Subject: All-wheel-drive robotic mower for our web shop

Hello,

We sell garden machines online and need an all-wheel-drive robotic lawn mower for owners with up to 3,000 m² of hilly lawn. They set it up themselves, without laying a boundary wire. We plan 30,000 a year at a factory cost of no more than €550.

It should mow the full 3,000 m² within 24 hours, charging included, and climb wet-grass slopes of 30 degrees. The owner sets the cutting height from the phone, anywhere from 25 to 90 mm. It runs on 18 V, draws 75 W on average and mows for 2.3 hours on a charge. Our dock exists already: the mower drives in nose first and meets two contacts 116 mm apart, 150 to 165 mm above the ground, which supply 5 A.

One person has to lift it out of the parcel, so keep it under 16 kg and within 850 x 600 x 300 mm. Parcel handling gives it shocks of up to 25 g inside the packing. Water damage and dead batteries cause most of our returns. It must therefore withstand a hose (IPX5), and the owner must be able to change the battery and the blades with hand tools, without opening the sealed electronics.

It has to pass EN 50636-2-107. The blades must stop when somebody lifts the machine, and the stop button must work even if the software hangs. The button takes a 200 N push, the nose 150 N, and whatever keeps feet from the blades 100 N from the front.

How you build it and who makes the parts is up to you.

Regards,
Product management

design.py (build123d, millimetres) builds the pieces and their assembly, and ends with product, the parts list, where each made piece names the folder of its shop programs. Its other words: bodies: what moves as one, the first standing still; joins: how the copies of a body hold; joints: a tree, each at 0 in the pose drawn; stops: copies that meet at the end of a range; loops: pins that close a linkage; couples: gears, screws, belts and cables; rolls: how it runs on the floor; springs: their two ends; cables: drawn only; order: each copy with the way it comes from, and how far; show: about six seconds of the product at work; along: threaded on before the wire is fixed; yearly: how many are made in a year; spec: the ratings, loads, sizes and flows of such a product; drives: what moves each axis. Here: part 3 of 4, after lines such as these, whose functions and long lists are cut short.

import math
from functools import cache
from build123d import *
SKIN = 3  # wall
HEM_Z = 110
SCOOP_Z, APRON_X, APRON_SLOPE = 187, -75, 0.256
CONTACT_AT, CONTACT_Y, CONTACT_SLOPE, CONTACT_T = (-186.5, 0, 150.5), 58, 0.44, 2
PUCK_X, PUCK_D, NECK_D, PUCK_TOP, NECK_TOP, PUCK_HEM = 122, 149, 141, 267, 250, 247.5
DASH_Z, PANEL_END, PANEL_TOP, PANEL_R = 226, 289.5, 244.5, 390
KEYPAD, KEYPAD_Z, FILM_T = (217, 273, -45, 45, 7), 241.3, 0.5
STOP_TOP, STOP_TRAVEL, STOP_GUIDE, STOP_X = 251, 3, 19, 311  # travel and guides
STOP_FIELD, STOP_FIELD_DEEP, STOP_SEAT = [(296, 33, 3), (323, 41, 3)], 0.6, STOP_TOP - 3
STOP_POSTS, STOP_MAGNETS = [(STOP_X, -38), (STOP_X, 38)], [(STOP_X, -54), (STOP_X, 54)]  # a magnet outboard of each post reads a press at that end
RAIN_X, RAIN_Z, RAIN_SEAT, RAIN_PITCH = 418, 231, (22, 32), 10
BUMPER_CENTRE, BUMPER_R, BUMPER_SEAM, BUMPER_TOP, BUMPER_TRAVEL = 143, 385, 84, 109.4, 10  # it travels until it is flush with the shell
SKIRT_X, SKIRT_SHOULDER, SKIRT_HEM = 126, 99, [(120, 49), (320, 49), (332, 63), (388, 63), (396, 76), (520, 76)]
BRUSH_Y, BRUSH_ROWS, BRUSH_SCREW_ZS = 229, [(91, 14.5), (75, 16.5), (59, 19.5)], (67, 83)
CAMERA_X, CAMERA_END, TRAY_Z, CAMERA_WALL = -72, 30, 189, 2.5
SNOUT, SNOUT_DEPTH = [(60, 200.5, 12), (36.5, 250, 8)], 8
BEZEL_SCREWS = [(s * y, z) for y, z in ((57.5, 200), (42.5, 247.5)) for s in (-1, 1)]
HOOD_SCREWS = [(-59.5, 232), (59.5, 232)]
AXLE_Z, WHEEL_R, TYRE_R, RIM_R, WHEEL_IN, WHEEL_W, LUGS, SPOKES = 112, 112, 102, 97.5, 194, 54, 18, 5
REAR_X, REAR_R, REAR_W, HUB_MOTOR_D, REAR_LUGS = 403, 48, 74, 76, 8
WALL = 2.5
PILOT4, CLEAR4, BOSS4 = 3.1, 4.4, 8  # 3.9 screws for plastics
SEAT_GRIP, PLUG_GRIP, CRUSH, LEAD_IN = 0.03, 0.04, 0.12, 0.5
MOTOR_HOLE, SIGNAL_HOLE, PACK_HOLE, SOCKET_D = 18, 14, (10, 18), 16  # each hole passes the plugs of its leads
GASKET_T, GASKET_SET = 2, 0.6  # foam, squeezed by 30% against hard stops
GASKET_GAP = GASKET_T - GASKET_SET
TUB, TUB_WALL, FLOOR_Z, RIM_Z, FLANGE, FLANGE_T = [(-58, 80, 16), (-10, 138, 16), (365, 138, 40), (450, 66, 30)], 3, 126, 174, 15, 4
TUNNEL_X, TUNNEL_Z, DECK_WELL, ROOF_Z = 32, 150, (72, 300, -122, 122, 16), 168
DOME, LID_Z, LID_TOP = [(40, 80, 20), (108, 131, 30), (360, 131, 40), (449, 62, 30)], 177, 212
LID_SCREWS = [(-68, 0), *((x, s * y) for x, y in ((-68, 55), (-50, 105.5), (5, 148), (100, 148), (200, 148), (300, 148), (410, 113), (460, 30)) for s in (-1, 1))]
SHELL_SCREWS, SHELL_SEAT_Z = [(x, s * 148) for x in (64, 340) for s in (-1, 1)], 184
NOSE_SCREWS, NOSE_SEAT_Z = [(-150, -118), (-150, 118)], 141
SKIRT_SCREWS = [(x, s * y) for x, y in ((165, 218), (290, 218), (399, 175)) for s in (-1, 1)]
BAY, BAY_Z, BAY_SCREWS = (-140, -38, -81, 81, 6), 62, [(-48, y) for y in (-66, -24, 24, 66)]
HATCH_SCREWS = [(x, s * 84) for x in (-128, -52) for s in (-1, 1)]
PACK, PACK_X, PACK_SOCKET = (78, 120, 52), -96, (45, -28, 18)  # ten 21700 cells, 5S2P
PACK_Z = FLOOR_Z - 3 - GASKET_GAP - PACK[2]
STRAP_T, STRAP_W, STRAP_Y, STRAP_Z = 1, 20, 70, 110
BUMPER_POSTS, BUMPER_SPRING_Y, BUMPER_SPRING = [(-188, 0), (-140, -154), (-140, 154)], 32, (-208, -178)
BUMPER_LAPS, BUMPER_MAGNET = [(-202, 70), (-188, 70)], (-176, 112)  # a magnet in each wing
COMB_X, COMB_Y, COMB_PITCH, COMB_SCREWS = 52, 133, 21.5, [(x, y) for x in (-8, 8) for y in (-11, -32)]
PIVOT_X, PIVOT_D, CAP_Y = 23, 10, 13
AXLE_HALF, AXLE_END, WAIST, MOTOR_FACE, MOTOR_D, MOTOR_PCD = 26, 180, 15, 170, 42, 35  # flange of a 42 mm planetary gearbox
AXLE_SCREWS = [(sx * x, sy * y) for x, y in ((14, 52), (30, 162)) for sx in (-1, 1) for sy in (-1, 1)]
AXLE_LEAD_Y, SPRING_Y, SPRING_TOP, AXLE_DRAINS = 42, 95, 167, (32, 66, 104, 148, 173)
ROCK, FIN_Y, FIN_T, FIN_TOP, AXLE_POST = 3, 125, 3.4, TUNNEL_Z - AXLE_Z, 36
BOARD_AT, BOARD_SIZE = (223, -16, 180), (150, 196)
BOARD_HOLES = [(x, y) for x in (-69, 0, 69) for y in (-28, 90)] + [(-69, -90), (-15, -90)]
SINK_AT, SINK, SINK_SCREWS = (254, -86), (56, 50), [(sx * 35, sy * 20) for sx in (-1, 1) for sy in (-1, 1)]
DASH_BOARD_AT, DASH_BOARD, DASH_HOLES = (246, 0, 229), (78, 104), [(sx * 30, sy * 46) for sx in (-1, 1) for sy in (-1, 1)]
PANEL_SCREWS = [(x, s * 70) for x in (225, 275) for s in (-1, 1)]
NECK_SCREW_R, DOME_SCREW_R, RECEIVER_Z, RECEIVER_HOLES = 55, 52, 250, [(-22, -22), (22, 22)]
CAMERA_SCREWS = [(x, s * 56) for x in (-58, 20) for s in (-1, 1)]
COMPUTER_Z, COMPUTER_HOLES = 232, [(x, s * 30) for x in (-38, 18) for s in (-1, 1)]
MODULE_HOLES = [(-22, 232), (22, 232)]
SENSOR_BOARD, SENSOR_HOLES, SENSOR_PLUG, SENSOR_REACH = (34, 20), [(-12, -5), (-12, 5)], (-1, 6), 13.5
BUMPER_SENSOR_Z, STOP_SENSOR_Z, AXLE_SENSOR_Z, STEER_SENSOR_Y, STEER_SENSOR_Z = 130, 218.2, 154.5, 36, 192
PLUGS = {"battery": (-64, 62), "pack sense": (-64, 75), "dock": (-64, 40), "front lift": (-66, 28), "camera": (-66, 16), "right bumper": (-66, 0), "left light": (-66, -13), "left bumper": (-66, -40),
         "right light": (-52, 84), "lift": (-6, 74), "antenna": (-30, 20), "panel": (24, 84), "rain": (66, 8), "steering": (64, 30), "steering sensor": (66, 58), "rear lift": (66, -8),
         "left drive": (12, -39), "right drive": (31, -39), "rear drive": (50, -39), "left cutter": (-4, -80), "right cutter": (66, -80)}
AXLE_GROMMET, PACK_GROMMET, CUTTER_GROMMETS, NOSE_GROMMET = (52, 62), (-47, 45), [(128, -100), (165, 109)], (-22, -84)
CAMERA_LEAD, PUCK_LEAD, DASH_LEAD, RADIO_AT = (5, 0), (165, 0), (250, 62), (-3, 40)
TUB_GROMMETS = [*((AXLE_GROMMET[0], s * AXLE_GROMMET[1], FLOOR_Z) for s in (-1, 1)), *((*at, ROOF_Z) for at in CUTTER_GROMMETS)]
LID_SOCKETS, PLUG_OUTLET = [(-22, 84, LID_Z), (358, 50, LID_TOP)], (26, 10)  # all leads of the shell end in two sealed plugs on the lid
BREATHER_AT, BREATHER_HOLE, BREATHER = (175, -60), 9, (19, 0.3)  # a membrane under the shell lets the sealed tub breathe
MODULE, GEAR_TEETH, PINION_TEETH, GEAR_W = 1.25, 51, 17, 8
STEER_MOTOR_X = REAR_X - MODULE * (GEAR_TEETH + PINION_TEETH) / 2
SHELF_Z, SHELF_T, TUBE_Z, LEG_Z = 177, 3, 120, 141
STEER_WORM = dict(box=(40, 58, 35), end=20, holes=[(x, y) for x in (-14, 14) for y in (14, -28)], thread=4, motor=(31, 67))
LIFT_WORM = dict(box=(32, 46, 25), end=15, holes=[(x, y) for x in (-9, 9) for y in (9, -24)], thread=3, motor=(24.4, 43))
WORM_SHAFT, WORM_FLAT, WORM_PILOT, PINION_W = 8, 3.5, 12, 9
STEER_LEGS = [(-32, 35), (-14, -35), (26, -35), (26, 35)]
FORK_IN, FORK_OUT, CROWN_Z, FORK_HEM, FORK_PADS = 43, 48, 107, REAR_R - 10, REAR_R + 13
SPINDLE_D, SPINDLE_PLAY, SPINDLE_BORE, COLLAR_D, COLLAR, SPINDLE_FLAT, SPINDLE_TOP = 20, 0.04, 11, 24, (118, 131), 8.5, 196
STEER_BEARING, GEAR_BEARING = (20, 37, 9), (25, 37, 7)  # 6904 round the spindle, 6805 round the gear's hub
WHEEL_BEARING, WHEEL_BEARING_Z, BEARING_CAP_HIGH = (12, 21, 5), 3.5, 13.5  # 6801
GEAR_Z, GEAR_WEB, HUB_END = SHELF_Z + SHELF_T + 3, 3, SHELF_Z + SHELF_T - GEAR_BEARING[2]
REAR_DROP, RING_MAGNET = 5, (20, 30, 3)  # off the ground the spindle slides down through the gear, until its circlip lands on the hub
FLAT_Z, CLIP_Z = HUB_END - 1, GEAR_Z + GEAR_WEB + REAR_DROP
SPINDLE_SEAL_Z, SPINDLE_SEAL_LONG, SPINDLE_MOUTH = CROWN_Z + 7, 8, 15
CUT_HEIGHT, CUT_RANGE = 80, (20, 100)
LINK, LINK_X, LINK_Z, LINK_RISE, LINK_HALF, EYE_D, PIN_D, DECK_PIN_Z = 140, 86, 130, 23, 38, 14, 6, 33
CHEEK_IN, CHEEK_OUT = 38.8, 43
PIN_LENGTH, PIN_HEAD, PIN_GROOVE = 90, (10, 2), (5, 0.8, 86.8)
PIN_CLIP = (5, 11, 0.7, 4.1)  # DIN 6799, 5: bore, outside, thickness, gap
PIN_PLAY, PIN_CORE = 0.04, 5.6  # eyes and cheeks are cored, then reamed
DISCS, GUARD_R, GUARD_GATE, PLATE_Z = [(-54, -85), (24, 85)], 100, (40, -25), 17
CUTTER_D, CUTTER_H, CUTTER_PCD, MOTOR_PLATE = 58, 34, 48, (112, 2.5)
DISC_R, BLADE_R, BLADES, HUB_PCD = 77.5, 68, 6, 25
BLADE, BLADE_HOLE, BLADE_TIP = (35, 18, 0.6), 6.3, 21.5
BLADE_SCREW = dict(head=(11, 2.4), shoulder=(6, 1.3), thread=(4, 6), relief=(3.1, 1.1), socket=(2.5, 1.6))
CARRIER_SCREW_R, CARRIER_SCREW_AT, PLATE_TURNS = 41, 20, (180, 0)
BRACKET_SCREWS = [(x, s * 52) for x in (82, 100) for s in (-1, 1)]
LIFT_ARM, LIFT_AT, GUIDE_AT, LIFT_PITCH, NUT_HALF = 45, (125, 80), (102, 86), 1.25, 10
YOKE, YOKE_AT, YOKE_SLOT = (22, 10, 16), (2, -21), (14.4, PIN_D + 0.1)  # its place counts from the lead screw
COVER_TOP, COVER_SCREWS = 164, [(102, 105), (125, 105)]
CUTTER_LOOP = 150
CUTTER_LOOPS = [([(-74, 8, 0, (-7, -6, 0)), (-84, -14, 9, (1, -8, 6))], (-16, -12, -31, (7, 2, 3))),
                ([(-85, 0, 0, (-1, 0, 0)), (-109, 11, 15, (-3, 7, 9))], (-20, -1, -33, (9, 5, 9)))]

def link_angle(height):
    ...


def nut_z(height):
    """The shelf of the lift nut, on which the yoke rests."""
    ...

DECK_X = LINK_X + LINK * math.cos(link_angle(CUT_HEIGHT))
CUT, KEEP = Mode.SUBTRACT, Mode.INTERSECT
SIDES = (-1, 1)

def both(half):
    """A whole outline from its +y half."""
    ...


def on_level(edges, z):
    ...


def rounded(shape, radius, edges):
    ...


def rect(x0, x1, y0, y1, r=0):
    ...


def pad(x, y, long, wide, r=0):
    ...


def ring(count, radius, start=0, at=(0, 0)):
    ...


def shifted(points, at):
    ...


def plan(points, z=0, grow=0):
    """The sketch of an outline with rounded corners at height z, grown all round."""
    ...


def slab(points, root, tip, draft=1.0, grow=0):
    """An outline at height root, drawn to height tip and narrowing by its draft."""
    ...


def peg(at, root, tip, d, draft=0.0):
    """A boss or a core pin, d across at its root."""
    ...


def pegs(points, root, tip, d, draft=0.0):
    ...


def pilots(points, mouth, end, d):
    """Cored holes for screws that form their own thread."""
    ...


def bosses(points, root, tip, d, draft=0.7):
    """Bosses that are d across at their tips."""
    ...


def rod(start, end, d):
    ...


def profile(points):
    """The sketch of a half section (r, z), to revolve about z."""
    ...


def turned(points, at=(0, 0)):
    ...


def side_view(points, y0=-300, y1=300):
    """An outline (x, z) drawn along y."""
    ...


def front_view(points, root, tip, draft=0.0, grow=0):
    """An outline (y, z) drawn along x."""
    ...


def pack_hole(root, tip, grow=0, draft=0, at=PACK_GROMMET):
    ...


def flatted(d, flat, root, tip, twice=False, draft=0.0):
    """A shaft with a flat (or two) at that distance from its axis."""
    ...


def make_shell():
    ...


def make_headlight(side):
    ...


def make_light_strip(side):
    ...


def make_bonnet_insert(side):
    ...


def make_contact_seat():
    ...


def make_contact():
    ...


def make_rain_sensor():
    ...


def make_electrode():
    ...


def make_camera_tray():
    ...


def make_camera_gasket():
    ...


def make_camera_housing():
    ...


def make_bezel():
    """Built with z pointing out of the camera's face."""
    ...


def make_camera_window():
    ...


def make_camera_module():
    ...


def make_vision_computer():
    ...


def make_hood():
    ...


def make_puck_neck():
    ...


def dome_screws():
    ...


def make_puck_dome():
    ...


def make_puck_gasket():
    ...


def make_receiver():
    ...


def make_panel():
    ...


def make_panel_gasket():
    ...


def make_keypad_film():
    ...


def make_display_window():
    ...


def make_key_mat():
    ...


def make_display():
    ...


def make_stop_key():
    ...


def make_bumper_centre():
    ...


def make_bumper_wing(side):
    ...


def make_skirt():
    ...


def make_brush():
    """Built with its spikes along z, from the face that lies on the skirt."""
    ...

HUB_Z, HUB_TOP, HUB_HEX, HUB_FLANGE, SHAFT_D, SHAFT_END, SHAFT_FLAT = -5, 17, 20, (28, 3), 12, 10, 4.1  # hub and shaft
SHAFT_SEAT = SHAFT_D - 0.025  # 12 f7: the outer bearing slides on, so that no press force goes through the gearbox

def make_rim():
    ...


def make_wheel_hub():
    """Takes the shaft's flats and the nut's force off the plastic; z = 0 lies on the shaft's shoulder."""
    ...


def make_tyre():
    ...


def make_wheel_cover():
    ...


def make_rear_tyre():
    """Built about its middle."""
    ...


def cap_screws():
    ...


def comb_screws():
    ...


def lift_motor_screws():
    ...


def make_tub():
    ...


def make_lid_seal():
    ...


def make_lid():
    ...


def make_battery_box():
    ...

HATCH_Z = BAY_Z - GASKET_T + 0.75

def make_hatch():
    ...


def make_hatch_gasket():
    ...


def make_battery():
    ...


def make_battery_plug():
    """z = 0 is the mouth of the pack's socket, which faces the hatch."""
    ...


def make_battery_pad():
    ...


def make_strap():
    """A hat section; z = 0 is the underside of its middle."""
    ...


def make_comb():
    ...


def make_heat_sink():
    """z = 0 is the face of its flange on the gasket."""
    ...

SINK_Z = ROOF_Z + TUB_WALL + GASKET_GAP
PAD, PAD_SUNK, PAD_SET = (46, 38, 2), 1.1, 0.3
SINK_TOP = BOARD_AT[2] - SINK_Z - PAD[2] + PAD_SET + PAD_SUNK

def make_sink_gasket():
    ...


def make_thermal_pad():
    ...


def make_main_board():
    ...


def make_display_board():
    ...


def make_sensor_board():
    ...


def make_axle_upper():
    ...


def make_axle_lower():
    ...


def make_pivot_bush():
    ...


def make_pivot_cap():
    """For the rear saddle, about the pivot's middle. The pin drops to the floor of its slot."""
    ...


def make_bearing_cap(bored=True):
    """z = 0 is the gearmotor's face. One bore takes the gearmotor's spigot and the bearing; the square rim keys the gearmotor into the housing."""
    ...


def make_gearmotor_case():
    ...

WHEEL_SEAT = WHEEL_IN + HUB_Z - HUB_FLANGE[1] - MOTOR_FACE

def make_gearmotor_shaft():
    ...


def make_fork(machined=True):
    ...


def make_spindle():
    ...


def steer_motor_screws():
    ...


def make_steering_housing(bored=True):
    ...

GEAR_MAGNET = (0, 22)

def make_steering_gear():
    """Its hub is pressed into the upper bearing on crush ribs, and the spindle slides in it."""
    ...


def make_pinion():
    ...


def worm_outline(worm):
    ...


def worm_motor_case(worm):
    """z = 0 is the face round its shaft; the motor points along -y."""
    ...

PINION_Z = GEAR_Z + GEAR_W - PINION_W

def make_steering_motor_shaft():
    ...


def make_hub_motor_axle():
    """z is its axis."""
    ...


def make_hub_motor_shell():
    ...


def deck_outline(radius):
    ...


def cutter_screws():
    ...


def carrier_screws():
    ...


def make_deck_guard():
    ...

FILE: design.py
def make_motor_plate():
    """Carries a cutter motor and gives its heat to the draught of the disc; the hub runs in its middle hole as a labyrinth."""
    with BuildPart() as plate:
        with BuildSketch():
            Circle(MOTOR_PLATE[0] / 2)
            Circle(18, mode=CUT)
            with Locations(*ring(4, CUTTER_PCD / 2, 45), *ring(3, CARRIER_SCREW_R, CARRIER_SCREW_AT)):
                Circle(CLEAR4 / 2, mode=CUT)
        extrude(amount=MOTOR_PLATE[1])
    return plate.part


def cheeks(x, root, tip, long):
    """Two cheeks that take a link between them."""
    middle, thick = (CHEEK_IN + CHEEK_OUT) / 2, CHEEK_OUT - CHEEK_IN
    return [slab(pad(x, s * middle, long, thick), root, tip, 0.6) & side_view([(x - long / 2, root), (x - 8, tip), (x + 8, tip), (x + long / 2, root)]) for s in SIDES]


def pin_holes(x, z, end=CHEEK_OUT + 2, d=PIN_D):
    return [rod((x, -math.copysign(CHEEK_OUT + 2, end), z + rise), (x, end, z + rise), d) for rise in (0, LINK_RISE)]


@cache
def carrier_blank():
    """The motors stand free in its two low collars."""
    base, top = PLATE_Z + 3, PLATE_Z + 14
    with BuildPart() as carrier:
        add([slab(deck_outline(47), base, base + WALL, 1), slab(pad(0, 0, 50, 96, 6), base, base + WALL, 1), *pegs(DISCS, base + 1, top - 3, CUTTER_D + 8, 4),
             *cheeks(0, base + 1, DECK_PIN_Z + LINK_RISE + 8, 34), *bosses(carrier_screws(), base + 1, top, BOSS4)])
        add([*pegs(DISCS, base - 1, top + 1, CUTTER_D + 2.5, 1), *pilots(carrier_screws(), base - 1, top + 1, PILOT4),
             *(slab(rect(x - 60, x - 25, y + 11, y + 17), base - 1, base + 6.3, 4, 0.25) for x, y in DISCS)], mode=CUT)
    return carrier.part


def make_deck_carrier():
    with BuildPart() as carrier:
        add(carrier_blank())
        add(pin_holes(0, DECK_PIN_Z), mode=CUT)
    return carrier.part


@cache
def bracket_blank():
    with BuildPart() as bracket:
        add([slab(rect(LINK_X - 11, LINK_X + 21, -59, 59, 5), ROOF_Z, ROOF_Z - 3, 1), *cheeks(LINK_X, ROOF_Z - 1, LINK_Z - 8, 21)])
        add(pegs(BRACKET_SCREWS, ROOF_Z + 1, ROOF_Z - 4, CLEAR4), mode=CUT)
    return bracket.part


def make_link_bracket():
    with BuildPart() as bracket:
        add(bracket_blank())
        add(pin_holes(LINK_X, LINK_Z), mode=CUT)
    return bracket.part


EYE_IN, RAIL_Y, LINK_DEEP, BRACE_XS = 22, 30, 17, (9, 58, 94.5, 131)


def link_holes(side, d=PIN_D):
    return [rod((x, side * (EYE_IN - 0.001), 0), (x, side * 100, 0), bore) for x, bore in ((0, d), (LINK, d), (LIFT_ARM, PIN_D - 0.05))]


@cache
def link_blank():
    """Two rails with crossed braces, which keep the link from twisting under its lift pin."""
    end, deep = EYE_D / 2 - 0.5, LINK_DEEP / 2
    side = [(0, end), (8, deep), (LINK - 8, deep), (LINK, end)]
    braces = [[(a - 1.9, -s * RAIL_Y), (a + 1.9, -s * RAIL_Y), (b + 1.9, s * RAIL_Y), (b - 1.9, s * RAIL_Y)] for a, b in zip(BRACE_XS, BRACE_XS[1:]) for s in SIDES]
    with BuildPart() as link:
        for up in SIDES:
            add([slab(outline, 0, up * deep, 1) for outline in (*(rect(0, LINK, s * RAIL_Y - 1.8, s * RAIL_Y + 1.8) for s in SIDES), *braces)])
        add(side_view(both(side)), mode=KEEP)
        add([rod((x, s * EYE_IN, 0), (x, s * LINK_HALF, 0), EYE_D) for x in (0, LIFT_ARM, LINK) for s in SIDES])
    return link.part


def make_link():
    with BuildPart() as link:
        add(link_blank())
        add([*link_holes(1), *link_holes(-1)], mode=CUT)
    return link.part


def link_pin_profile(grooved=True):
    r, (head, high), (groove, wide, at) = (PIN_D - PIN_PLAY) / 2, PIN_HEAD, PIN_GROOVE
    ring_groove = [(r, -at), (groove / 2, -at), (groove / 2, -at - wide), (r, -at - wide)] if grooved else []
    return [(0, high), (head / 2 - 0.4, high), (head / 2, high - 0.4), (head / 2, 0), (r, 0), *ring_groove, (r, -PIN_LENGTH + 0.6), (r - 0.4, -PIN_LENGTH), (0, -PIN_LENGTH)]


def make_link_pin():
    with BuildPart() as pin:
        revolve(profile(link_pin_profile()), Axis.Z)
    return pin.part


GUIDE = (GUIDE_AT[0] - LIFT_AT[0], GUIDE_AT[1] - LIFT_AT[1])
ARM_T = 3.4
COVER_FOOT = CUT_RANGE[1] + PLATE_Z + 5  # the cover's rails end above the deck's guard
LIFT_STOP_Z = nut_z(CUT_RANGE[0]) - NUT_HALF
LIFT_MOTOR_Z = ROOF_Z + TUB_WALL + GASKET_GAP
LIFT_CLIP_Z = LIFT_STOP_Z - PIN_CLIP[2]  # a clip on the lead screw stops the nut, and is the zero of the cutting height
COVER_FLOOR = LIFT_CLIP_Z - 0.8
LIFT_SCREW = LIFT_MOTOR_Z - LIFT_STOP_Z + WALL
LIFT_THREAD = LIFT_MOTOR_Z - LIFT_CLIP_Z - PIN_GROOVE[1]


def along_guide(solid):
    """From the x axis onto the line from the lead screw to its guide."""
    return solid.rotate(Axis.Z, math.degrees(math.atan2(GUIDE[1], GUIDE[0])))


def make_lift_nut(tapped=True):
    """About the lead screw. The yoke lies on the shelf at z = 0, and rises off it when the ground lifts the deck."""
    (x, y), half = YOKE_AT, YOKE[1] / 2
    arm = lambda end: rect(x - ARM_T / 2, x + ARM_T / 2, end, -4)
    with BuildPart() as nut:
        for up in SIDES:
            add([peg((0, 0), 0, up * NUT_HALF, 13.4, 1), peg(GUIDE, 0, up * 8, 11, 1), along_guide(slab(rect(4, math.hypot(*GUIDE) - 4, -1.5, 1.5), 0, up * 7, 1)),
                 slab(arm(y + up * (half + up * 0.8)), 0, up * 9, 1)])
        add(slab(pad(x, y, YOKE_SLOT[0], YOKE[1] - 0.8, 2), 0, -3, 1))
        add([peg((0, 0), NUT_HALF + 1, -NUT_HALF - 1, 8) if tapped else peg((0, 0), NUT_HALF + 1, -NUT_HALF - 1, 6.6, 0.6), peg(GUIDE, 8, -8, PIN_D + 0.45, 0.6)], mode=CUT)
    return nut.part


def make_lift_yoke():
    """Built along the link's pin, which bears in its middle, so that it can't cock in the cover's rails."""
    wide, deep, high = YOKE
    with BuildPart() as yoke:
        add(slab(pad(0, 0, wide, high, 1), 0, deep, 0.6))
        add(slab(pad(0, 0, *YOKE_SLOT, 1), 0, deep, -0.6), mode=CUT)
    return yoke.part


def lift_cover_windows():
    """The slot that the link's pin runs in, and the foot of the slot for the nut's arm."""
    (x, y), foot, slot = YOKE_AT, COVER_FOOT, YOKE_SLOT[0] / 2
    return [side_view([(x - slot, foot + WALL), (x + slot, foot + WALL), (x + slot + 0.4, COVER_TOP + 1), (x - slot - 0.4, COVER_TOP + 1)], -80, y - YOKE[1] / 2 + 0.5),
            side_view([p[:2] for p in rect(x - ARM_T / 2 - 0.5, x + ARM_T / 2 + 0.5, LIFT_STOP_Z, foot)], -80, -5.5)]


def lift_cover_blank():
    """About the lead screw. It keeps clippings off screw and guide, and its rails guide the yoke; its floor steadies the guide."""
    reach, r, floor = math.hypot(*GUIDE), 8.2, COVER_FLOOR - WALL
    room, screws = pad(reach / 2, 0, reach + 2 * r, 2 * r + 0.2, r), shifted(COVER_SCREWS, (-LIFT_AT[0], -LIFT_AT[1]))
    (x, y), (wide, deep, _), foot = YOKE_AT, YOKE, COVER_FOOT
    rails = lambda front: rect(x - wide / 2, x + wide / 2, front, -7, 0.5)
    core = lambda outline, root, grow=0: slab(outline, root, COVER_TOP + 1, -0.6, grow)
    cup = lambda form, radius, z: along_guide(rounded(form, radius, on_level(form.edges(), z)))
    with BuildPart() as cover:
        add([cup(slab(room, floor, COVER_TOP, -0.6, 2), 3, floor), slab(rails(y - deep / 2), foot, COVER_TOP, -0.6, 2.2),
             slab(rect(screws[0][0] - 6, screws[1][0] + 6, 4, screws[0][1] + 6, 2), COVER_TOP, COVER_TOP - 3, 1)])
        add([cup(core(room, COVER_FLOOR), 1, COVER_FLOOR), core(pad(x, y / 2 - 2, ARM_T + 1, 14), foot - 1, 0.1), core(pad(x, y, wide, deep, 0.5), foot, 0.15),
             core(pad(x, y + 3.5, YOKE_SLOT[0], deep), foot + WALL), core(rails(y + deep / 2 + 3), foot + WALL) - along_guide(slab(room, foot, COVER_TOP + 2, 0.6, 3))], mode=CUT)
        add([peg((0, 0), floor - 1, COVER_FLOOR + 1, PIN_D + 1.5), peg(GUIDE, floor - 1, COVER_FLOOR + 1, PIN_D + 0.4), *pegs(screws, COVER_TOP - 4, COVER_TOP + 1, CLEAR4)], mode=CUT)
    return cover.part


def make_lift_cover():
    with BuildPart() as cover:
        add(lift_cover_blank())
        add(lift_cover_windows(), mode=CUT)
    return cover.part


def make_lift_screw():
    """Its end is turned down to pass the nut's thread, and is grooved like a link pin."""
    r, end, groove, flank = WORM_SHAFT / 2, PIN_D / 2, PIN_GROOVE[0] / 2, LIFT_THREAD + PIN_GROOVE[1]
    with BuildPart() as screw:
        revolve(profile([(0, -9.9), (r, -9.9), (r, LIFT_THREAD), (groove, LIFT_THREAD), (groove, flank), (end, flank), (end, LIFT_SCREW), (0, LIFT_SCREW)]), Axis.Z)
    return screw.part


def make_lift_gasket():
    with BuildPart() as gasket:
        extrude(plan(worm_outline(LIFT_WORM)), GASKET_T)
        add([peg((0, 0), 0, GASKET_T, WORM_PILOT + 1), *pegs(LIFT_WORM["holes"], 0, GASKET_T, 5.8)], mode=CUT)
    return gasket.part


def make_cutter_motor_case():
    """z = 0 is its face; the shaft points down."""
    with BuildPart() as case:
        revolve(profile([(5.05, 0), (CUTTER_D / 2, 0), (CUTTER_D / 2, CUTTER_H - 3), (CUTTER_D / 2 - 3, CUTTER_H), (0, CUTTER_H), (0, 25), (5.05, 25)]), Axis.Z)
        add(pegs(ring(4, CUTTER_PCD / 2, 45), 0, 8, 4), mode=CUT)
    return case.part


DISH_Z, HUB_SEAT, HUB_FLAT = 7, PLATE_Z - 0.7, 3.3


def make_cutter_motor_shaft():
    """About the blade plane. The hub is drawn against its full shoulder."""
    with BuildPart() as shaft:
        add([peg((0, 0), HUB_SEAT, PLATE_Z + 24.9, 10), flatted(8, HUB_FLAT, DISH_Z + 1, HUB_SEAT)])
        add(peg((0, 0), DISH_Z, DISH_Z + 12, 4), mode=CUT)
    return shaft.part


def make_disc_hub(machined=True):
    face = DISH_Z + WALL
    with BuildPart() as hub:
        add([peg((0, 0), face, face + 6, 34, 2), peg((0, 0), face + 1, HUB_SEAT, 15, 2), peg((0, 0), face + 1, DISH_Z + 0.5, 13.2, 2)])
        add([flatted(8.04, HUB_FLAT + 0.03, 0, 20), *pegs(ring(3, HUB_PCD / 2), face, face + 7, 4)] if machined else peg((0, 0), HUB_SEAT + 1, DISH_Z, 6.4, 2), mode=CUT)
    return hub.part


DISC_FACE = BLADE_SCREW["shoulder"][1] - 0.05


def make_disc():
    t, low, seats = WALL, DISC_FACE, ring(BLADES, BLADE_R)
    with BuildPart() as disc:
        revolve(profile([(0, 1), (7.8, 1), (8.3, DISH_Z), (24, DISH_Z), (52, low), (DISC_R - 2, low), (DISC_R, low + 2), (DISC_R, low + 4.5), (DISC_R - t, low + 4.5), (DISC_R - t - 0.6, low + t),
                         (52.3, low + t), (24.3, DISH_Z + t), (6.65, DISH_Z + t), (6.6, DISH_Z - 0.5), (6, 3), (0, 3)]), Axis.Z)
        add(bosses(seats, low + 1, low + 8, 10, 1))
        add([*pegs(seats, 0, low + 9, 5), *pegs(ring(3, HUB_PCD / 2), DISH_Z - 0.01, DISH_Z + 4, CLEAR4)], mode=CUT)
    return disc.part


BEVEL = 2


def make_blade():
    """Both long edges cut, for either way of turning."""
    long, wide, t = BLADE
    with BuildPart() as blade:
        add(front_view([(-wide / 2, 0), (wide / 2, 0), (wide / 2 - BEVEL, t), (BEVEL - wide / 2, t)], BLADE_TIP - long, BLADE_TIP))
        add(peg((0, 0), -1, 2, BLADE_HOLE), mode=CUT)
    return blade.part


def blade_screw_profile(shank, relieved=False):
    """z = 0 is its shoulder on the insert; the thread points to -z."""
    (head, high), (neck, wide), (_, long) = BLADE_SCREW["head"], BLADE_SCREW["shoulder"], BLADE_SCREW["thread"]
    waist, deep = BLADE_SCREW["relief"]
    root = [(waist / 2, 0), (waist / 2, -deep), (shank / 2, -deep)] if relieved else [(shank / 2, 0)]
    return [(0, wide + high), (head / 2 - 1.2, wide + high), (head / 2, wide + 0.8), (head / 2, wide), (neck / 2, wide), (neck / 2, 0), *root, (shank / 2, 0.4 - long), (shank / 2 - 0.4, -long), (0, -long)]


def make_blade_screw():
    flats, deep = BLADE_SCREW["socket"]
    top = BLADE_SCREW["head"][1] + BLADE_SCREW["shoulder"][1]
    with BuildPart() as screw:
        revolve(profile(blade_screw_profile(BLADE_SCREW["thread"][0], True)), Axis.Z)
        with BuildSketch(Plane.XY.offset(top)):
            RegularPolygon(flats / 2, 6, major_radius=False)
        extrude(amount=-deep, mode=CUT)
    return screw.part


# ---------------------------------------------------------------- standard parts
def tube(bore, outside, long):
    return turned([(bore / 2, 0), (outside / 2, 0), (outside / 2, long), (bore / 2, long)])


@cache
def pan_screw(d, long, head, high, point):
    with BuildPart() as screw:
        revolve(profile([(0, -long), (d / 2 - min(point, d * 0.4), -long), (d / 2, point - long), (d / 2, 0), (head / 2, 0), (head / 2, high * 0.55), (head * 0.33, high), (0, high)]), Axis.Z)
        add([slab(pad(0, 0, a * d, b * d), high + 0.1, high * 0.45, 0) for a, b in ((1, 0.22), (0.22, 1))], mode=CUT)
    return screw.part


def tapping(d, long):
    return pan_screw(d, long, *{2.9: (5.5, 2.4), 3.9: (7.4, 3.2)}[d], 0.8 * d)


def machine_screw(d, long):
    return pan_screw(d, long, *{3: (5.6, 2.4), 4: (8, 3.1)}[d], 0.12 * d)


def socket_screw(d, long, head, high, key, crown):
    with BuildPart() as screw:
        revolve(profile([(0, -long), (d * 0.38, -long), (d / 2, 0.12 * d - long), (d / 2, 0), (head / 2, 0), (head / 2, high * (0.9 if crown > head * 0.8 else 0.2)), (crown / 2, high), (0, high)]), Axis.Z)
        with BuildSketch(Plane.XY.offset(high)):
            RegularPolygon(key / 2, 6, major_radius=False)
        extrude(amount=-high * 0.55, mode=CUT)
    return screw.part


def hex_nut(d, flats, high, collar=0):
    with BuildPart() as nut:
        with BuildSketch():
            RegularPolygon(flats / 2, 6, major_radius=False)
        extrude(amount=high)
        if collar:
            add(peg((0, 0), high, high + collar, flats - 0.8, 20))
        add(peg((0, 0), -1, high + collar + 1, d), mode=CUT)
    return nut.part


def open_ring(bore, outside, thick, gap):
    return tube(bore, outside, thick) - slab(rect(0, outside, -gap / 2, gap / 2), -1, thick + 1, 0)


def dowel(d, long):
    return turned([(0, 0), (d * 0.4, 0), (d / 2, d / 10), (d / 2, long - d / 10), (d * 0.4, long), (0, long)])


def grommet(hole, bores, wall=3):
    """Slit, to go round leads that have their plugs on. Its bores (x, y, lead) are moulded 0.4 under the leads, and are drawn as stretched."""
    if hole == PACK_HOLE:
        form = pack_hole(0, -1.5, 0.5, 30, (0, 0)).fuse(pack_hole(0, wall, at=(0, 0)), pack_hole(wall, wall + 1.5, 1.2, at=(0, 0)))
    else:
        r = hole / 2
        form = turned([(0, -1.5), (r - 0.3, -1.5), (r + 0.7, 0), (r, 0), (r, wall), (r + 1.5, wall), (r + 1.5, wall + 1.5), (0, wall + 1.5)])
    return form.cut(*(peg(bore, -2, wall + 2, bore[2]) for bore in bores))


def make_lid_socket():
    """z = 0 is the seal under its flange. A rib keys the plug."""
    with BuildPart() as socket:
        revolve(profile([(0, -9), (SOCKET_D / 2 - 0.5, -9), (SOCKET_D / 2, -8.5), (SOCKET_D / 2, 0), (10.5, 0), (10.5, 2), (7, 2), (7, 7.5), (6.5, 8), (0, 8)]), Axis.Z)
        add(slab(rect(-7.8, -6, -1, 1), 2, 7, 0))
    return socket.part


def make_shell_plug():
    """About its socket; the leads leave along +x."""
    reach, high = PLUG_OUTLET
    with BuildPart() as plug:
        revolve(profile([(0, 2), (9.5, 2), (9.5, 16), (8, 17.5), (0, 17.5)]), Axis.Z)
        add(rod((0, 0, high), (reach, 0, high), 11))
        add([peg((0, 0), 2, 8.2, 14 - PLUG_GRIP), slab(rect(-8, -6, -1.1, 1.1), 2, 7.2, 0)], mode=CUT)
    return plug.part


# ---------------------------------------------------------------- springs: wire, outside, active coils, free and fitted length
SPRINGS = {"Axle spring": (1, 14, 5, 42, SPRING_TOP - AXLE_Z - AXLE_HALF), "Bumper spring": (0.9, 10, 7, 38, BUMPER_SPRING[1] - BUMPER_SPRING[0] - 0.1),
           "Stop spring": (0.9, 14, 4, 28, STOP_SEAT - DASH_Z)}


def make_spring(name):
    wire, outside, _, _, fitted = SPRINGS[name]
    return tube(outside - 2 * wire, outside, fitted)


def make_axle_spring():
    return make_spring("Axle spring")


def make_bumper_spring():
    return make_spring("Bumper spring")


def make_stop_spring():
    return make_spring("Stop spring")


# ---------------------------------------------------------------- places
UP, DOWN, FORE, AFT, LEFT, RIGHT = [0, 0, 1], [0, 0, -1], [-1, 0, 0], [1, 0, 0], [0, -1, 0], [0, 1, 0]
HERE = Location()


def at(x, y, z, turn=0):
    return Location((x, y, z), (0, 0, turn))


def facing(point, way):
    return Plane(point, x_dir=(0, -1, 0) if way[0] else (1, 0, 0), z_dir=way).location


def from_above(points, z, frame=HERE):
    return [frame * at(p[0], p[1], z) for p in points]


def from_below(points, z, frame=HERE):
    return [frame * facing((p[0], p[1], z), DOWN) for p in points]


AXLE, DECK, STEER = at(0, 0, AXLE_Z), at(DECK_X, 0, CUT_HEIGHT), at(REAR_X, 0, 0)
MOTORS = [facing((0, s * MOTOR_FACE, AXLE_Z), (0, s, 0)) for s in SIDES]
WHEELS = [facing((0, s * WHEEL_IN, AXLE_Z), (0, s, 0)) for s in SIDES]
REAR, CAMERA = facing((REAR_X, 0, REAR_R), LEFT), facing((CAMERA_X, 0, 0), FORE)
CUTTERS = [DECK * at(x, y, 0) for x, y in DISCS]
BLADE_SEATS = [disc * at(0, 0, 0, 360 * k / BLADES) * at(BLADE_R, 0, 0) for disc in CUTTERS for k in range(BLADES)]
LINKS = [Location((LINK_X, 0, LINK_Z + rise), (0, -math.degrees(link_angle(CUT_HEIGHT)), 0)) for rise in (0, LINK_RISE)]
PINS = [(x, z + rise) for x, z in ((LINK_X, LINK_Z), (DECK_X, CUT_HEIGHT + DECK_PIN_Z)) for rise in (0, LINK_RISE)]
LIFT_MOTOR, STEER_MOTOR = facing((*LIFT_AT, LIFT_MOTOR_Z), DOWN) * at(0, 0, 0, 180), at(STEER_MOTOR_X, 0, SHELF_Z)
# sensor boards, each from its Hall element: left and right bumper, rear lift, steering zero, front lift, left and right stop
SENSORS = [place * at(-SENSOR_REACH, 0, 0) for place in (
    *(at(BUMPER_MAGNET[0], s * BUMPER_MAGNET[1], BUMPER_SENSOR_Z, 90 * s) for s in SIDES), *(at(REAR_X, s * (STEER_SENSOR_Y - SENSOR_REACH), STEER_SENSOR_Z, -90 * s) for s in SIDES),
    at(0, 0, AXLE_SENSOR_Z, -90), *(at(*p, STOP_SENSOR_Z, -90 * s) for s, p in zip(SIDES, STOP_MAGNETS)))]
SOCKETS = [at(*place, turn) for place, turn in zip(LID_SOCKETS, (180, -90))]

# bores of the grommets that take several leads
NOSE_BORES, CAMERA_BORES, PUCK_BORES = [(0, -2.5, 2.5), (0, 2.5, 2.5)], [(-2.5, 0, 3), (3, 0, 1.4)], [(2.5, 0, 3), (-3, 0, 1.4)]
DASH_BORES, PACK_BORES, REAR_PLUG_AT = [(3, 0, 3), (-2.5, -2.5, 2), (-2.5, 2.5, 2)], [(0, 0, 5), (0, 5.5, 2)], (345, -18, 197)
PUCK = at(PUCK_X, 0, 0)
SPRING_Z = BUMPER_TOP - 5.9
GUIDE_LONG, LIFT_PIN_LONG, PIVOT_LONG = 75, 40, 55

if __name__ == "__main__":
    t39x13, t39x16, t39x25, t29x95, t29x13 = tapping(3.9, 13), tapping(3.9, 16), tapping(3.9, 25), tapping(2.9, 9.5), tapping(2.9, 13)
    m4x8, m25x8, m3x6, m3x10, m3x12 = socket_screw(4, 8, 7.6, 2.2, 2.5, 3.1), socket_screw(2.5, 8, 4.5, 2.5, 2, 4.1), machine_screw(3, 6), machine_screw(3, 10), machine_screw(3, 12)
    m8_nut, magnet = hex_nut(8, 13, 6.8, 2.4), peg((0, 0), 0, 3, 6)

    def copies(places, piece):
        return [place * piece for place in places]

    assembly = Compound(children=[
        HERE * make_tub(),  # Tub-1
        HERE * make_lid(),  # Lid-1
        HERE * make_lid_seal(),  # Lid seal-1
        *copies(from_above(LID_SCREWS, LID_Z), t39x16),  # Lid screw
        at(*BREATHER_AT, LID_TOP) * peg((0, 0), 0, BREATHER[1], BREATHER[0]),  # Vent membrane-1
        at(*PACK_GROMMET, FLOOR_Z - 3) * grommet(PACK_HOLE, PACK_BORES, 6),  # Battery grommet-1
        *copies([at(*g) for g in TUB_GROMMETS[:2]], grommet(MOTOR_HOLE, [(0, 0, 4)])),  # Axle grommet
        *copies([at(*g) for g in TUB_GROMMETS[2:]], grommet(MOTOR_HOLE, [(0, 0, 5)])),  # Cutter grommet
        at(*NOSE_GROMMET, RIM_Z) * grommet(SIGNAL_HOLE, NOSE_BORES),  # Nose grommet-1
        at(*CAMERA_LEAD, SCOOP_Z - SKIN) * grommet(SIGNAL_HOLE, CAMERA_BORES, TRAY_Z - SCOOP_Z + SKIN),  # Camera grommet-1
        at(*PUCK_LEAD, DASH_Z - SKIN) * grommet(SIGNAL_HOLE, PUCK_BORES),  # Antenna grommet-1
        at(*DASH_LEAD, DASH_Z - SKIN) * grommet(SIGNAL_HOLE, DASH_BORES),  # Panel grommet-1
        *copies(SOCKETS, make_lid_socket()),  # Lid socket
        *copies([s * at(0, 0, -6) for s in SOCKETS], hex_nut(SOCKET_D, 19, 3)),  # Socket nut
        *copies(SOCKETS, make_shell_plug()),  # Shell plug
        at(*SINK_AT, ROOF_Z + TUB_WALL) * make_sink_gasket(),  # Sink gasket-1
        at(*SINK_AT, SINK_Z) * make_heat_sink(),  # Heat sink-1
        *copies(from_above(shifted(SINK_SCREWS, SINK_AT), SINK_Z + 3), t29x13),  # Sink screw
        at(*SINK_AT, SINK_Z + SINK_TOP - PAD_SUNK) * make_thermal_pad(),  # Thermal pad-1
        at(*BOARD_AT) * make_main_board(),  # Main board-1
        *copies(from_above(BOARD_HOLES, 1.6, at(*BOARD_AT)), t29x95),  # Board screw
        HERE * make_battery_box(),  # Battery box-1
        *copies(from_below(BAY_SCREWS, FLOOR_Z - 3), t39x16),  # Box screw
        at(PACK_X, 0, PACK_Z) * make_battery(),  # Battery-1
        at(PACK_X, 0, PACK_Z) * at(*PACK_SOCKET) * make_battery_plug(),  # Battery plug-1
        at(PACK_X, 0, PACK_Z + PACK[2]) * make_battery_pad(),  # Battery pad-1
        at(PACK_X, 0, PACK_Z - STRAP_T) * make_strap(),  # Battery strap-1
        *copies(from_below([(PACK_X, s * STRAP_Y) for s in SIDES], STRAP_Z - STRAP_T), t39x13),  # Strap screw
        at(0, 0, HATCH_Z) * make_hatch_gasket(),  # Hatch gasket-1
        HERE * make_hatch(),  # Battery hatch-1
        *copies(from_below(HATCH_SCREWS, HATCH_Z - 3), t39x16),  # Hatch screw
        *copies([at(COMB_X, s * COMB_Y, 0, 90 - 90 * s) for s in SIDES], make_comb()),  # Guard comb
        *copies(from_below(comb_screws(), FLOOR_Z - 3), t39x16),  # Comb screw
        *copies(SENSORS, make_sensor_board()),  # Sensor board
        *copies([*(p for s in SENSORS[:5] for p in from_above(SENSOR_HOLES, 1.6, s)), *(p for s in SENSORS[5:] for p in from_below(SENSOR_HOLES, 0, s))], t29x95),  # Sensor screw

        AXLE * make_axle_upper(),  # Upper axle housing-1
        AXLE * at(0, 0, AXLE_POST - 3) * magnet,  # Axle magnet-1
        AXLE * make_axle_lower(),  # Lower axle housing-1
        *copies(from_below(AXLE_SCREWS, AXLE_Z - 4), t39x16),  # Axle screw
        *copies([facing((s * WAIST, 0, AXLE_Z), (s, 0, 0)) for s in SIDES], make_pivot_bush()),  # Pivot bush
        facing((-PIVOT_LONG / 2, 0, AXLE_Z), AFT) * dowel(PIVOT_D, PIVOT_LONG),  # Pivot pin-1
        *copies([at(0, 0, AXLE_Z, turn) for turn in (0, 180)], make_pivot_cap()),  # Pivot cap
        *copies(from_below(cap_screws(), AXLE_Z - 4), t39x16),  # Cap screw
        *copies([at(0, s * SPRING_Y, AXLE_Z + AXLE_HALF) for s in SIDES], make_axle_spring()),  # Axle spring
        *copies(MOTORS, make_gearmotor_case()),  # Wheel gearmotor
        *copies(MOTORS, make_gearmotor_shaft()),  # Wheel shaft
        *copies(MOTORS, make_bearing_cap()),  # Bearing cap
        *copies([p for m in MOTORS for p in from_above(ring(4, MOTOR_PCD / 2, 45), 3, m)], m4x8),  # Gearmotor screw
        *copies([m * at(0, 0, WHEEL_BEARING_Z) for m in MOTORS], tube(15, *WHEEL_BEARING[1:])),  # Wheel bearing outer ring
        *copies([m * at(0, 0, WHEEL_BEARING_Z) for m in MOTORS], tube(SHAFT_D, 14.9, WHEEL_BEARING[2])),  # Wheel bearing inner ring
        *copies([m * at(0, 0, 9) for m in MOTORS], tube(SHAFT_SEAT, 22, 4)),  # Wheel seal
        *copies([m * at(0, 0, WHEEL_SEAT) for m in MOTORS], make_wheel_hub()),  # Wheel hub
        *copies(WHEELS, make_rim()),  # Rim
        *copies(WHEELS, make_tyre()),  # Tyre
        *copies([w * at(0, 0, HUB_TOP) for w in WHEELS], tube(9, 28, 3)),  # Wheel washer
        *copies([w * at(0, 0, HUB_TOP + 3) for w in WHEELS], m8_nut),  # Wheel nut
        *copies([w * at(0, 0, 0, 57) for w in WHEELS], make_wheel_cover()),  # Wheel cover

        STEER * make_steering_housing(),  # Steering housing-1
        *copies(from_above(STEER_LEGS, LEG_Z + 3, STEER), t39x13),  # Steering screw
        at(REAR_X, 0, FLOOR_Z + TUB_WALL + 3) * Solid.make_torus(22, 1),  # Steering O-ring-1
        at(REAR_X, 0, COLLAR[1]) * tube(25.5, *STEER_BEARING[1:]),  # Steering bearing outer ring-1
        at(REAR_X, 0, HUB_END) * tube(29, *GEAR_BEARING[1:]),  # Gear bearing outer ring-1
        at(REAR_X, 0, COLLAR[1]) * tube(STEER_BEARING[0], 25.4, STEER_BEARING[2]),  # Steering bearing inner ring-1
        at(REAR_X, 0, HUB_END) * tube(GEAR_BEARING[0], 28.9, GEAR_BEARING[2]),  # Gear bearing inner ring-1
        at(REAR_X, 0, TUBE_Z + 0.5) * tube(COLLAR_D, 38, 5),  # Steering seal-1
        STEER * make_spindle(),  # Spindle-1
        at(REAR_X, 0, SPINDLE_SEAL_Z) * tube(3.5, SPINDLE_BORE, SPINDLE_SEAL_LONG),  # Spindle seal-1
        STEER * make_fork(),  # Fork-1
        at(REAR_X, 0, GEAR_Z) * make_steering_gear(),  # Steering gear-1
        at(REAR_X + GEAR_MAGNET[0], GEAR_MAGNET[1], GEAR_Z + GEAR_W - 3) * magnet,  # Steering magnet-1
        at(REAR_X, 0, CLIP_Z) * open_ring(19, 24.5, 1.2, 4),  # Circlip-1
        at(REAR_X, 0, CLIP_Z + 1.2) * tube(*RING_MAGNET),  # Ring magnet-1
        facing(REAR_PLUG_AT, FORE) * dowel(9, 30),  # Rear motor plug-1
        STEER_MOTOR * worm_motor_case(STEER_WORM),  # Steering motor-1
        STEER_MOTOR * make_steering_motor_shaft(),  # Steering motor shaft-1
        at(STEER_MOTOR_X, 0, PINION_Z) * make_pinion(),  # Steering pinion-1
        *copies(from_above(steer_motor_screws(), SHELF_Z + SHELF_T, STEER), m4x8),  # Steering motor screw
        REAR * make_hub_motor_axle(),  # Hub motor axle-1
        REAR * make_hub_motor_shell(),  # Hub motor shell-1
        REAR * make_rear_tyre(),  # Rear tyre-1
        *copies([facing((REAR_X, s * FORK_OUT, REAR_R), (0, s, 0)) for s in SIDES], tube(10.5, 20, 2)),  # Rear washer
        *copies([facing((REAR_X, s * (FORK_OUT + 2), REAR_R), (0, s, 0)) for s in SIDES], hex_nut(10, 16, 8.4, 3)),  # Rear nut

        HERE * make_link_bracket(),  # Link bracket-1
        *copies(from_below(BRACKET_SCREWS, ROOF_Z - 3), t39x13),  # Bracket screw
        *copies(LINKS, make_link()),  # Deck link
        *copies([facing((x, -CHEEK_OUT, z), LEFT) for x, z in PINS], make_link_pin()),  # Link pin
        *copies([facing((x, PIN_GROOVE[2] - CHEEK_OUT + 0.05, z), RIGHT) * at(0, 0, 0, 180) for x, z in PINS], open_ring(*PIN_CLIP)),  # Pin clip
        LINKS[1] * facing((LIFT_ARM, EYE_IN, 0), RIGHT) * dowel(PIN_D, LIFT_PIN_LONG),  # Lift pin-1
        LIFT_MOTOR * worm_motor_case(LIFT_WORM),  # Lift motor-1
        LIFT_MOTOR * make_lift_screw(),  # Lift screw-1
        *copies(from_below(lift_motor_screws(), ROOF_Z), m3x10),  # Lift motor screw
        at(*LIFT_AT, ROOF_Z + TUB_WALL) * make_lift_gasket(),  # Lift gasket-1
        at(*LIFT_AT, nut_z(CUT_HEIGHT)) * make_lift_nut(),  # Lift nut-1
        at(*LIFT_AT, LIFT_CLIP_Z, 180) * open_ring(*PIN_CLIP),  # Lift clip-1
        at(*LIFT_AT, nut_z(CUT_HEIGHT)) * facing((YOKE_AT[0], YOKE_AT[1] - YOKE[1] / 2, YOKE[2] / 2), RIGHT) * make_lift_yoke(),  # Lift yoke-1
        at(*LIFT_AT, 0) * make_lift_cover(),  # Lift cover-1
        *copies(from_below(COVER_SCREWS, COVER_TOP - 3), t39x13),  # Cover screw
        at(*GUIDE_AT, ROOF_Z + TUB_WALL + 9 - GUIDE_LONG) * dowel(PIN_D, GUIDE_LONG),  # Lift guide-1
        DECK * make_deck_guard(),  # Deck guard-1
        DECK * make_deck_carrier(),  # Deck carrier-1
        *copies([c * at(0, 0, PLATE_Z - MOTOR_PLATE[1], turn) for c, turn in zip(CUTTERS, PLATE_TURNS)], make_motor_plate()),  # Motor plate
        *copies(from_below(carrier_screws(), PLATE_Z - MOTOR_PLATE[1], DECK), t39x16),  # Carrier screw
        *copies([c * at(0, 0, PLATE_Z) for c in CUTTERS], make_cutter_motor_case()),  # Cutter motor
        *copies(CUTTERS, make_cutter_motor_shaft()),  # Cutter shaft
        *copies(from_below(cutter_screws(), PLATE_Z - MOTOR_PLATE[1], DECK), m4x8),  # Cutter motor screw
        *copies(CUTTERS, make_disc_hub()),  # Disc hub
        *copies([c * at(0, 0, DISH_Z - 1.1) for c in CUTTERS], tube(4.3, 12, 1.6)),  # Hub washer
        *copies(from_below(DISCS, DISH_Z - 1.1, DECK), m4x8),  # Hub screw
        *copies(CUTTERS, make_disc()),  # Disc
        *copies([p for c in CUTTERS for p in from_below(ring(3, HUB_PCD / 2), DISH_Z, c)], m4x8),  # Disc screw
        *copies([seat * facing((0, 0, DISC_FACE), DOWN) for seat in BLADE_SEATS], tube(4, 5, -6)),  # Blade insert
        *copies(BLADE_SEATS, make_blade()),  # Blade
        *copies([seat * facing((0, 0, DISC_FACE), DOWN) for seat in BLADE_SEATS], make_blade_screw()),  # Blade screw

        HERE * make_shell(),  # Shell-1
        *copies(from_below(SHELL_SCREWS, RIM_Z - FLANGE_T), t39x25),  # Shell screw
        *copies(from_below(NOSE_SCREWS, NOSE_SEAT_Z - 3), t39x13),  # Nose screw
        HERE * make_headlight(-1),  # Left headlight-1
        HERE * make_headlight(1),  # Right headlight-1
        HERE * make_light_strip(-1),  # Left light strip-1
        HERE * make_light_strip(1),  # Right light strip-1
        HERE * make_bonnet_insert(-1),  # Left bonnet insert-1
        HERE * make_bonnet_insert(1),  # Right bonnet insert-1
        *copies([at(0, s * CONTACT_Y, 0) for s in SIDES], make_contact_seat()),  # Contact seat
        *copies([facing((CONTACT_AT[0], s * CONTACT_Y + CONTACT_T / 2, CONTACT_AT[2]), LEFT) for s in SIDES], make_contact()),  # Charging contact
        at(RAIN_X, 0, RAIN_Z) * make_rain_sensor(),  # Rain sensor-1
        *copies([at(RAIN_X, s * RAIN_PITCH / 2, RAIN_Z + 3) for s in SIDES], make_electrode()),  # Rain electrode
        HERE * make_camera_tray(),  # Camera tray-1
        at(0, 0, TRAY_Z) * make_camera_gasket(),  # Camera gasket-1
        HERE * make_camera_housing(),  # Camera housing-1
        *copies(from_below(CAMERA_SCREWS, SCOOP_Z - SKIN), m3x12),  # Camera screw
        HERE * make_vision_computer(),  # Vision computer-1
        *copies(from_below(COMPUTER_HOLES, COMPUTER_Z - 1.6), m3x6),  # Computer screw
        CAMERA * make_bezel(),  # Camera bezel-1
        CAMERA * at(0, 0, SNOUT_DEPTH - 1.5) * make_camera_window(),  # Camera window-1
        CAMERA * make_camera_module(),  # Camera module-1
        *copies(from_below(MODULE_HOLES, -7.6, CAMERA), t29x95),  # Module screw
        *copies([facing((CAMERA_X - WALL, y, z), FORE) for y, z in BEZEL_SCREWS], m25x8),  # Bezel screw
        HERE * make_hood(),  # Camera hood-1
        *copies([facing((CAMERA_X - WALL, y, z), FORE) for y, z in HOOD_SCREWS], m25x8),  # Hood screw
        PUCK * make_puck_neck(),  # Antenna neck-1
        *copies([at(PUCK_X, 0, z) for z in (DASH_Z, NECK_TOP)], make_puck_gasket()),  # Antenna gasket
        PUCK * slab(pad(*RADIO_AT, 50, 16, 1), DASH_Z + WALL, DASH_Z + WALL + 1, 0),  # Radio antenna-1
        PUCK * make_puck_dome(),  # Antenna dome-1
        at(PUCK_X, 0, RECEIVER_Z) * make_receiver(),  # Satellite receiver-1
        *copies(from_above(RECEIVER_HOLES, RECEIVER_Z + 1.6, PUCK), t29x95),  # Receiver screw
        *copies(from_below(dome_screws(), NECK_TOP - 5, PUCK), t29x95),  # Dome screw
        *copies(from_below(ring(3, NECK_SCREW_R, 60), DASH_Z - SKIN, PUCK), t29x95),  # Neck screw
        HERE * make_panel(),  # Panel-1
        at(0, 0, DASH_Z) * make_panel_gasket(),  # Panel gasket-1
        at(0, 0, KEYPAD_Z) * make_keypad_film(),  # Keypad film-1
        at(0, 0, KEYPAD_Z) * make_display_window(),  # Display window-1
        HERE * make_key_mat(),  # Key mat-1
        HERE * make_display(),  # Display-1
        at(*DASH_BOARD_AT) * make_display_board(),  # Display board-1
        *copies(from_below(DASH_HOLES, 0, at(*DASH_BOARD_AT)), t29x95),  # Display screw
        *copies(from_below(PANEL_SCREWS, DASH_Z - SKIN), t29x95),  # Panel screw
        HERE * make_stop_key(),  # Stop key-1
        *copies(from_above(STOP_MAGNETS, DASH_Z + STOP_TRAVEL + 0.3), magnet),  # Stop magnet
        *copies(from_above(STOP_POSTS, DASH_Z), make_stop_spring()),  # Stop spring
        *copies(from_below(STOP_POSTS, DASH_Z - SKIN), tube(3.2, 9, 0.8)),  # Stop washer
        *copies(from_below(STOP_POSTS, DASH_Z - SKIN - 0.8), t29x95),  # Stop screw
        HERE * make_skirt(),  # Skirt-1
        *copies(from_below(SKIRT_SCREWS, HEM_Z - WALL), t39x16),  # Skirt screw
        *copies([Location((SKIRT_X + 1.9, s * BRUSH_Y, 0), (0, 0.59, 0)) * facing((0, 0, 0), FORE) for s in SIDES], make_brush()),  # Wheel brush
        *copies([facing((SKIRT_X, s * BRUSH_Y, z), FORE) for s in SIDES for z in BRUSH_SCREW_ZS], t29x95),  # Brush screw
        HERE * make_bumper_centre(),  # Bumper centre-1
        HERE * make_bumper_wing(-1),  # Left bumper wing-1
        HERE * make_bumper_wing(1),  # Right bumper wing-1
        *copies(from_below(both(BUMPER_LAPS), BUMPER_TOP - 2 * WALL), t39x13),  # Wing screw
        *copies(from_above(both([BUMPER_MAGNET])[::-1], BUMPER_TOP + 9.8), magnet),  # Bumper magnet
        *copies([facing((BUMPER_SPRING[0], s * BUMPER_SPRING_Y, SPRING_Z), AFT) for s in SIDES], make_bumper_spring()),  # Bumper spring
        *copies(from_below(BUMPER_POSTS, BUMPER_TOP - WALL - 0.3), tube(5.3, 15, 1.2)),  # Bumper washer
        *copies(from_below(BUMPER_POSTS, BUMPER_TOP - WALL - 1.5), t39x13),  # Bumper screw
    ])


# ---------------------------------------------------------------- the product
def each(name, count=2, first=1):
    return [f"{name}-{k}" for k in range(first, first + count)]


def one(*names):
    return [f"{name}-1" for name in names]


def made(material, finish, *names, **more):
    return {name: {"folder": name.lower().replace(" ", "_"), "material": material, "finish": finish, **more} for name in names}


def bought(what, *names, **more):
    return {name: {"bought": what, **more} for name in names}


def tapped(d, pitch, points, z0, z1, male=False):
    return [{"male": male, "d": d, "pitch": pitch, "from": [x, y, z0], "to": [x, y, z1]} for x, y in points]


def put(names, way, travel=40, **more):
    return {"put": names, "from": way, "travel": travel, **more}


def group(name, first, *steps):
    return {"group": name, "steps": [{"put": first}, *steps]}


def hinge(name, on, moves, point, axis, **more):
    return {"name": name, "type": "hinge", "on": on, "moves": moves, "at": list(point), "axis": axis, **more}


def slide(name, moves, point, axis, travel, **more):
    return {"name": name, "type": "slide", "on": "frame", "moves": moves, "at": list(point), "axis": axis, "range": travel, **more}


def cable(d, *points, finish="black rubber"):
    """A lead through points (x, y, z) on the frame or (body, x, y, z); a last item, if any, is its direction there."""
    rows = [(p[0], p[1:]) if isinstance(p[0], str) else ("frame", p) for p in points]
    spots = [Vector(*p[:3]) for _, p in rows]
    runs = [(b - a).normalized() for a, b in zip(spots, spots[1:])]
    ways = [Vector(p[3]) if len(p) > 3 else runs[max(k - 1, 0)] + runs[min(k, len(runs) - 1)] for k, (_, p) in enumerate(rows)]
    return {"d": d, "finish": finish, "through": [[on, list(spot), list(way.normalized())] for (on, _), spot, way in zip(rows, spots, ways)]}


def plug(name, high=9):
    return (BOARD_AT[0] + PLUGS[name][0], BOARD_AT[1] + PLUGS[name][1], BOARD_AT[2] + 1.6 + high)


LANE_Z = 200.3


def over_well(y):
    """From the tub's front compartment up onto the roof of the deck well, and over the lift motor."""
    return [(TUNNEL_X, y, 161, AFT), (54, y, 180, (0.3, 0, 1)), (80, y, LANE_Z, AFT), (140, y, LANE_Z, AFT)]

def from_nose(x, y, z, lane):
    """From a socket or grommet in the lid's nose, over the axle tunnel."""
    side = math.copysign(1, y)
    return [(x, y, z, DOWN), (x + 6, y - side * 8, 158, (0.6, -side * 0.8, 0)), *over_well(lane)]


def outlet(k, across=0, up=0):
    """Where a lead enters one of the shell's plugs."""
    mouth, ahead = ((SOCKETS[k] * at(PLUG_OUTLET[0] - back, across, PLUG_OUTLET[1] + up)).position for back in (0, 1))
    return (*mouth, tuple(ahead - mouth))


def through(place, bore, z, way):
    return (place[0] + bore[0], place[1] + bore[1], z, way)


def nose_lead(d, lane, name, spot, *outside, finish="black rubber"):
    """A lead of the shell to the front plug, and its mate from the socket to the main board."""
    x, y, z = LID_SOCKETS[0]
    return [cable(d, *outside, (-82, y - spot[0], 180 + spot[1]), outlet(0, *spot), finish=finish),
            cable(d, *from_nose(x + spot[1], y + spot[0], z - 9, lane), plug(name, 11 if name == "dock" else 7), finish=finish)]


def tail_lead(d, name, spot, outside, inside):
    """The same for the rear plug."""
    x, y, z = LID_SOCKETS[1]
    return [cable(d, *outside, outlet(1, *spot)), cable(d, (x + spot[1], y + spot[0], z - 9, DOWN), (x + spot[1] - 10, y + spot[0], 193, FORE), *inside, plug(name, 7))]


def wheel_lead(side, name, lane):
    x, y = AXLE_GROMMET[0], side * AXLE_GROMMET[1]
    inward = (0, -side, 0)
    return cable(4, ("axle", 0, side * (MOTOR_FACE - 104), AXLE_Z, inward), ("axle", 0, side * (AXLE_LEAD_Y + 13), AXLE_Z, inward), ("axle", 13, side * AXLE_LEAD_Y, AXLE_Z, AFT),
                 ("axle", AXLE_HALF + 2, side * AXLE_LEAD_Y, AXLE_Z, AFT), (x, y, FLOOR_Z - 2, UP), (x, y, 176, UP), (x + 22, y - side * 4, LANE_Z, AFT), (150, lane, LANE_Z), (plug(name)[0] - 22, lane, 199, AFT), plug(name, 12))


def sensor_plug(k):
    """The mouth of a sensor board's socket, and the way out of it."""
    mouth, ahead = ((SENSORS[k] * at(SENSOR_PLUG[0], SENSOR_PLUG[1] + y, 3)).position for y in (4, 5))
    return (*mouth, tuple(ahead - mouth))


def cutter_lead(k, *rest):
    """From the motor through its service loop, which flexes freely between the collar's notch and the grommet, into the tub."""
    (x, y), (gx, gy), z = shifted(DISCS, (DECK_X, 0))[k], CUTTER_GROMMETS[k], CUT_HEIGHT + PLATE_Z + 6.5
    lower, (ux, uy, uz, rising) = CUTTER_LOOPS[k]
    loop = [*(("deck", x + dx, y + dy, z + dz, way) for dx, dy, dz, way in lower), (gx + ux, gy + uy, ROOF_Z + uz, rising)]
    return cable(5, ("deck", x - 25.5, y + 14, z, FORE), ("deck", x - 42, y + 14, z, FORE), *loop, (gx, gy, ROOF_Z - 3, UP), (gx, gy, ROOF_Z + 12, UP), *rest)


SILVER, DARK, BLACK, ORANGE = "#9c9ca0 paint", "#46464a plastic", "#1e1e20 plastic", "#e2551e plastic"
WHEEL_UNIT = "brushless motor 42 mm 18 V 40 W with Hall sensors and 104:1 planetary gearbox, sealed IP66"
HUB_UNIT = "geared brushless hub motor 76 mm 18 V 25 W with Hall sensors, sealed, with a high-flex cable for torsion"
STEER_UNIT = "DC motor with worm gearbox 5840, 18 V 15 W 45 rpm, self-locking, with encoder"
LIFT_UNIT = "DC motor with worm gearbox 4632, 18 V 6 W 60 rpm, with encoder and M8 lead screw shaft, its end 6 with a groove for a clip"
CUTTER_UNIT = f"brushless motor 58 mm 18 V 70 W 2800 rpm with Hall sensors, sealed, its high-flex cable marked for a service loop of {CUTTER_LOOP}"
HANDS = ("left", "right")
LIFT_RANGE = [nut_z(h) - nut_z(CUT_HEIGHT) for h in CUT_RANGE]

product = {
    "name": "AWD robotic lawn mower",
    "yearly": 30000,
    "pieces": {
        **made("ASA", SILVER, "Shell", "Antenna dome"),
        **made("ASA", DARK, "Camera hood", "Camera tray", "Panel", "Rain sensor"),
        **made("ASA", "#2c2c30 plastic", "Left bonnet insert", "Right bonnet insert", "Contact seat", "Antenna neck", "Camera bezel", "Wheel cover"),
        **made("ASA", "#c8302c plastic", "Stop key"),
        **made("PC", "#d6d4da plastic", "Left headlight", "Right headlight"),
        **made("PC", "#86868a plastic", "Keypad film"),
        **made("PP", "#38383b plastic", "Skirt", "Bumper centre", "Left bumper wing", "Right bumper wing"),
        **made("ABS", BLACK, "Tub", "Lid", "Battery hatch"),
        **made("PP-GF30", BLACK, "Battery box", "Guard comb", "Deck guard", "Lift cover"),
        **made("PBT-GF30", BLACK, "Bearing cap"),
        **made("PP", ORANGE, "Rim"),
        **made("PA6", ORANGE, "Wheel brush"),
        **made("PA6-GF30", BLACK, "Upper axle housing", "Lower axle housing", "Pivot cap", "Steering housing", "Link bracket", "Deck link", "Deck carrier", "Disc", "Steering gear"),
        **made("sintered steel", "steel", "Steering pinion"),
        **made("sintered stainless steel", "stainless steel", "Wheel hub"),
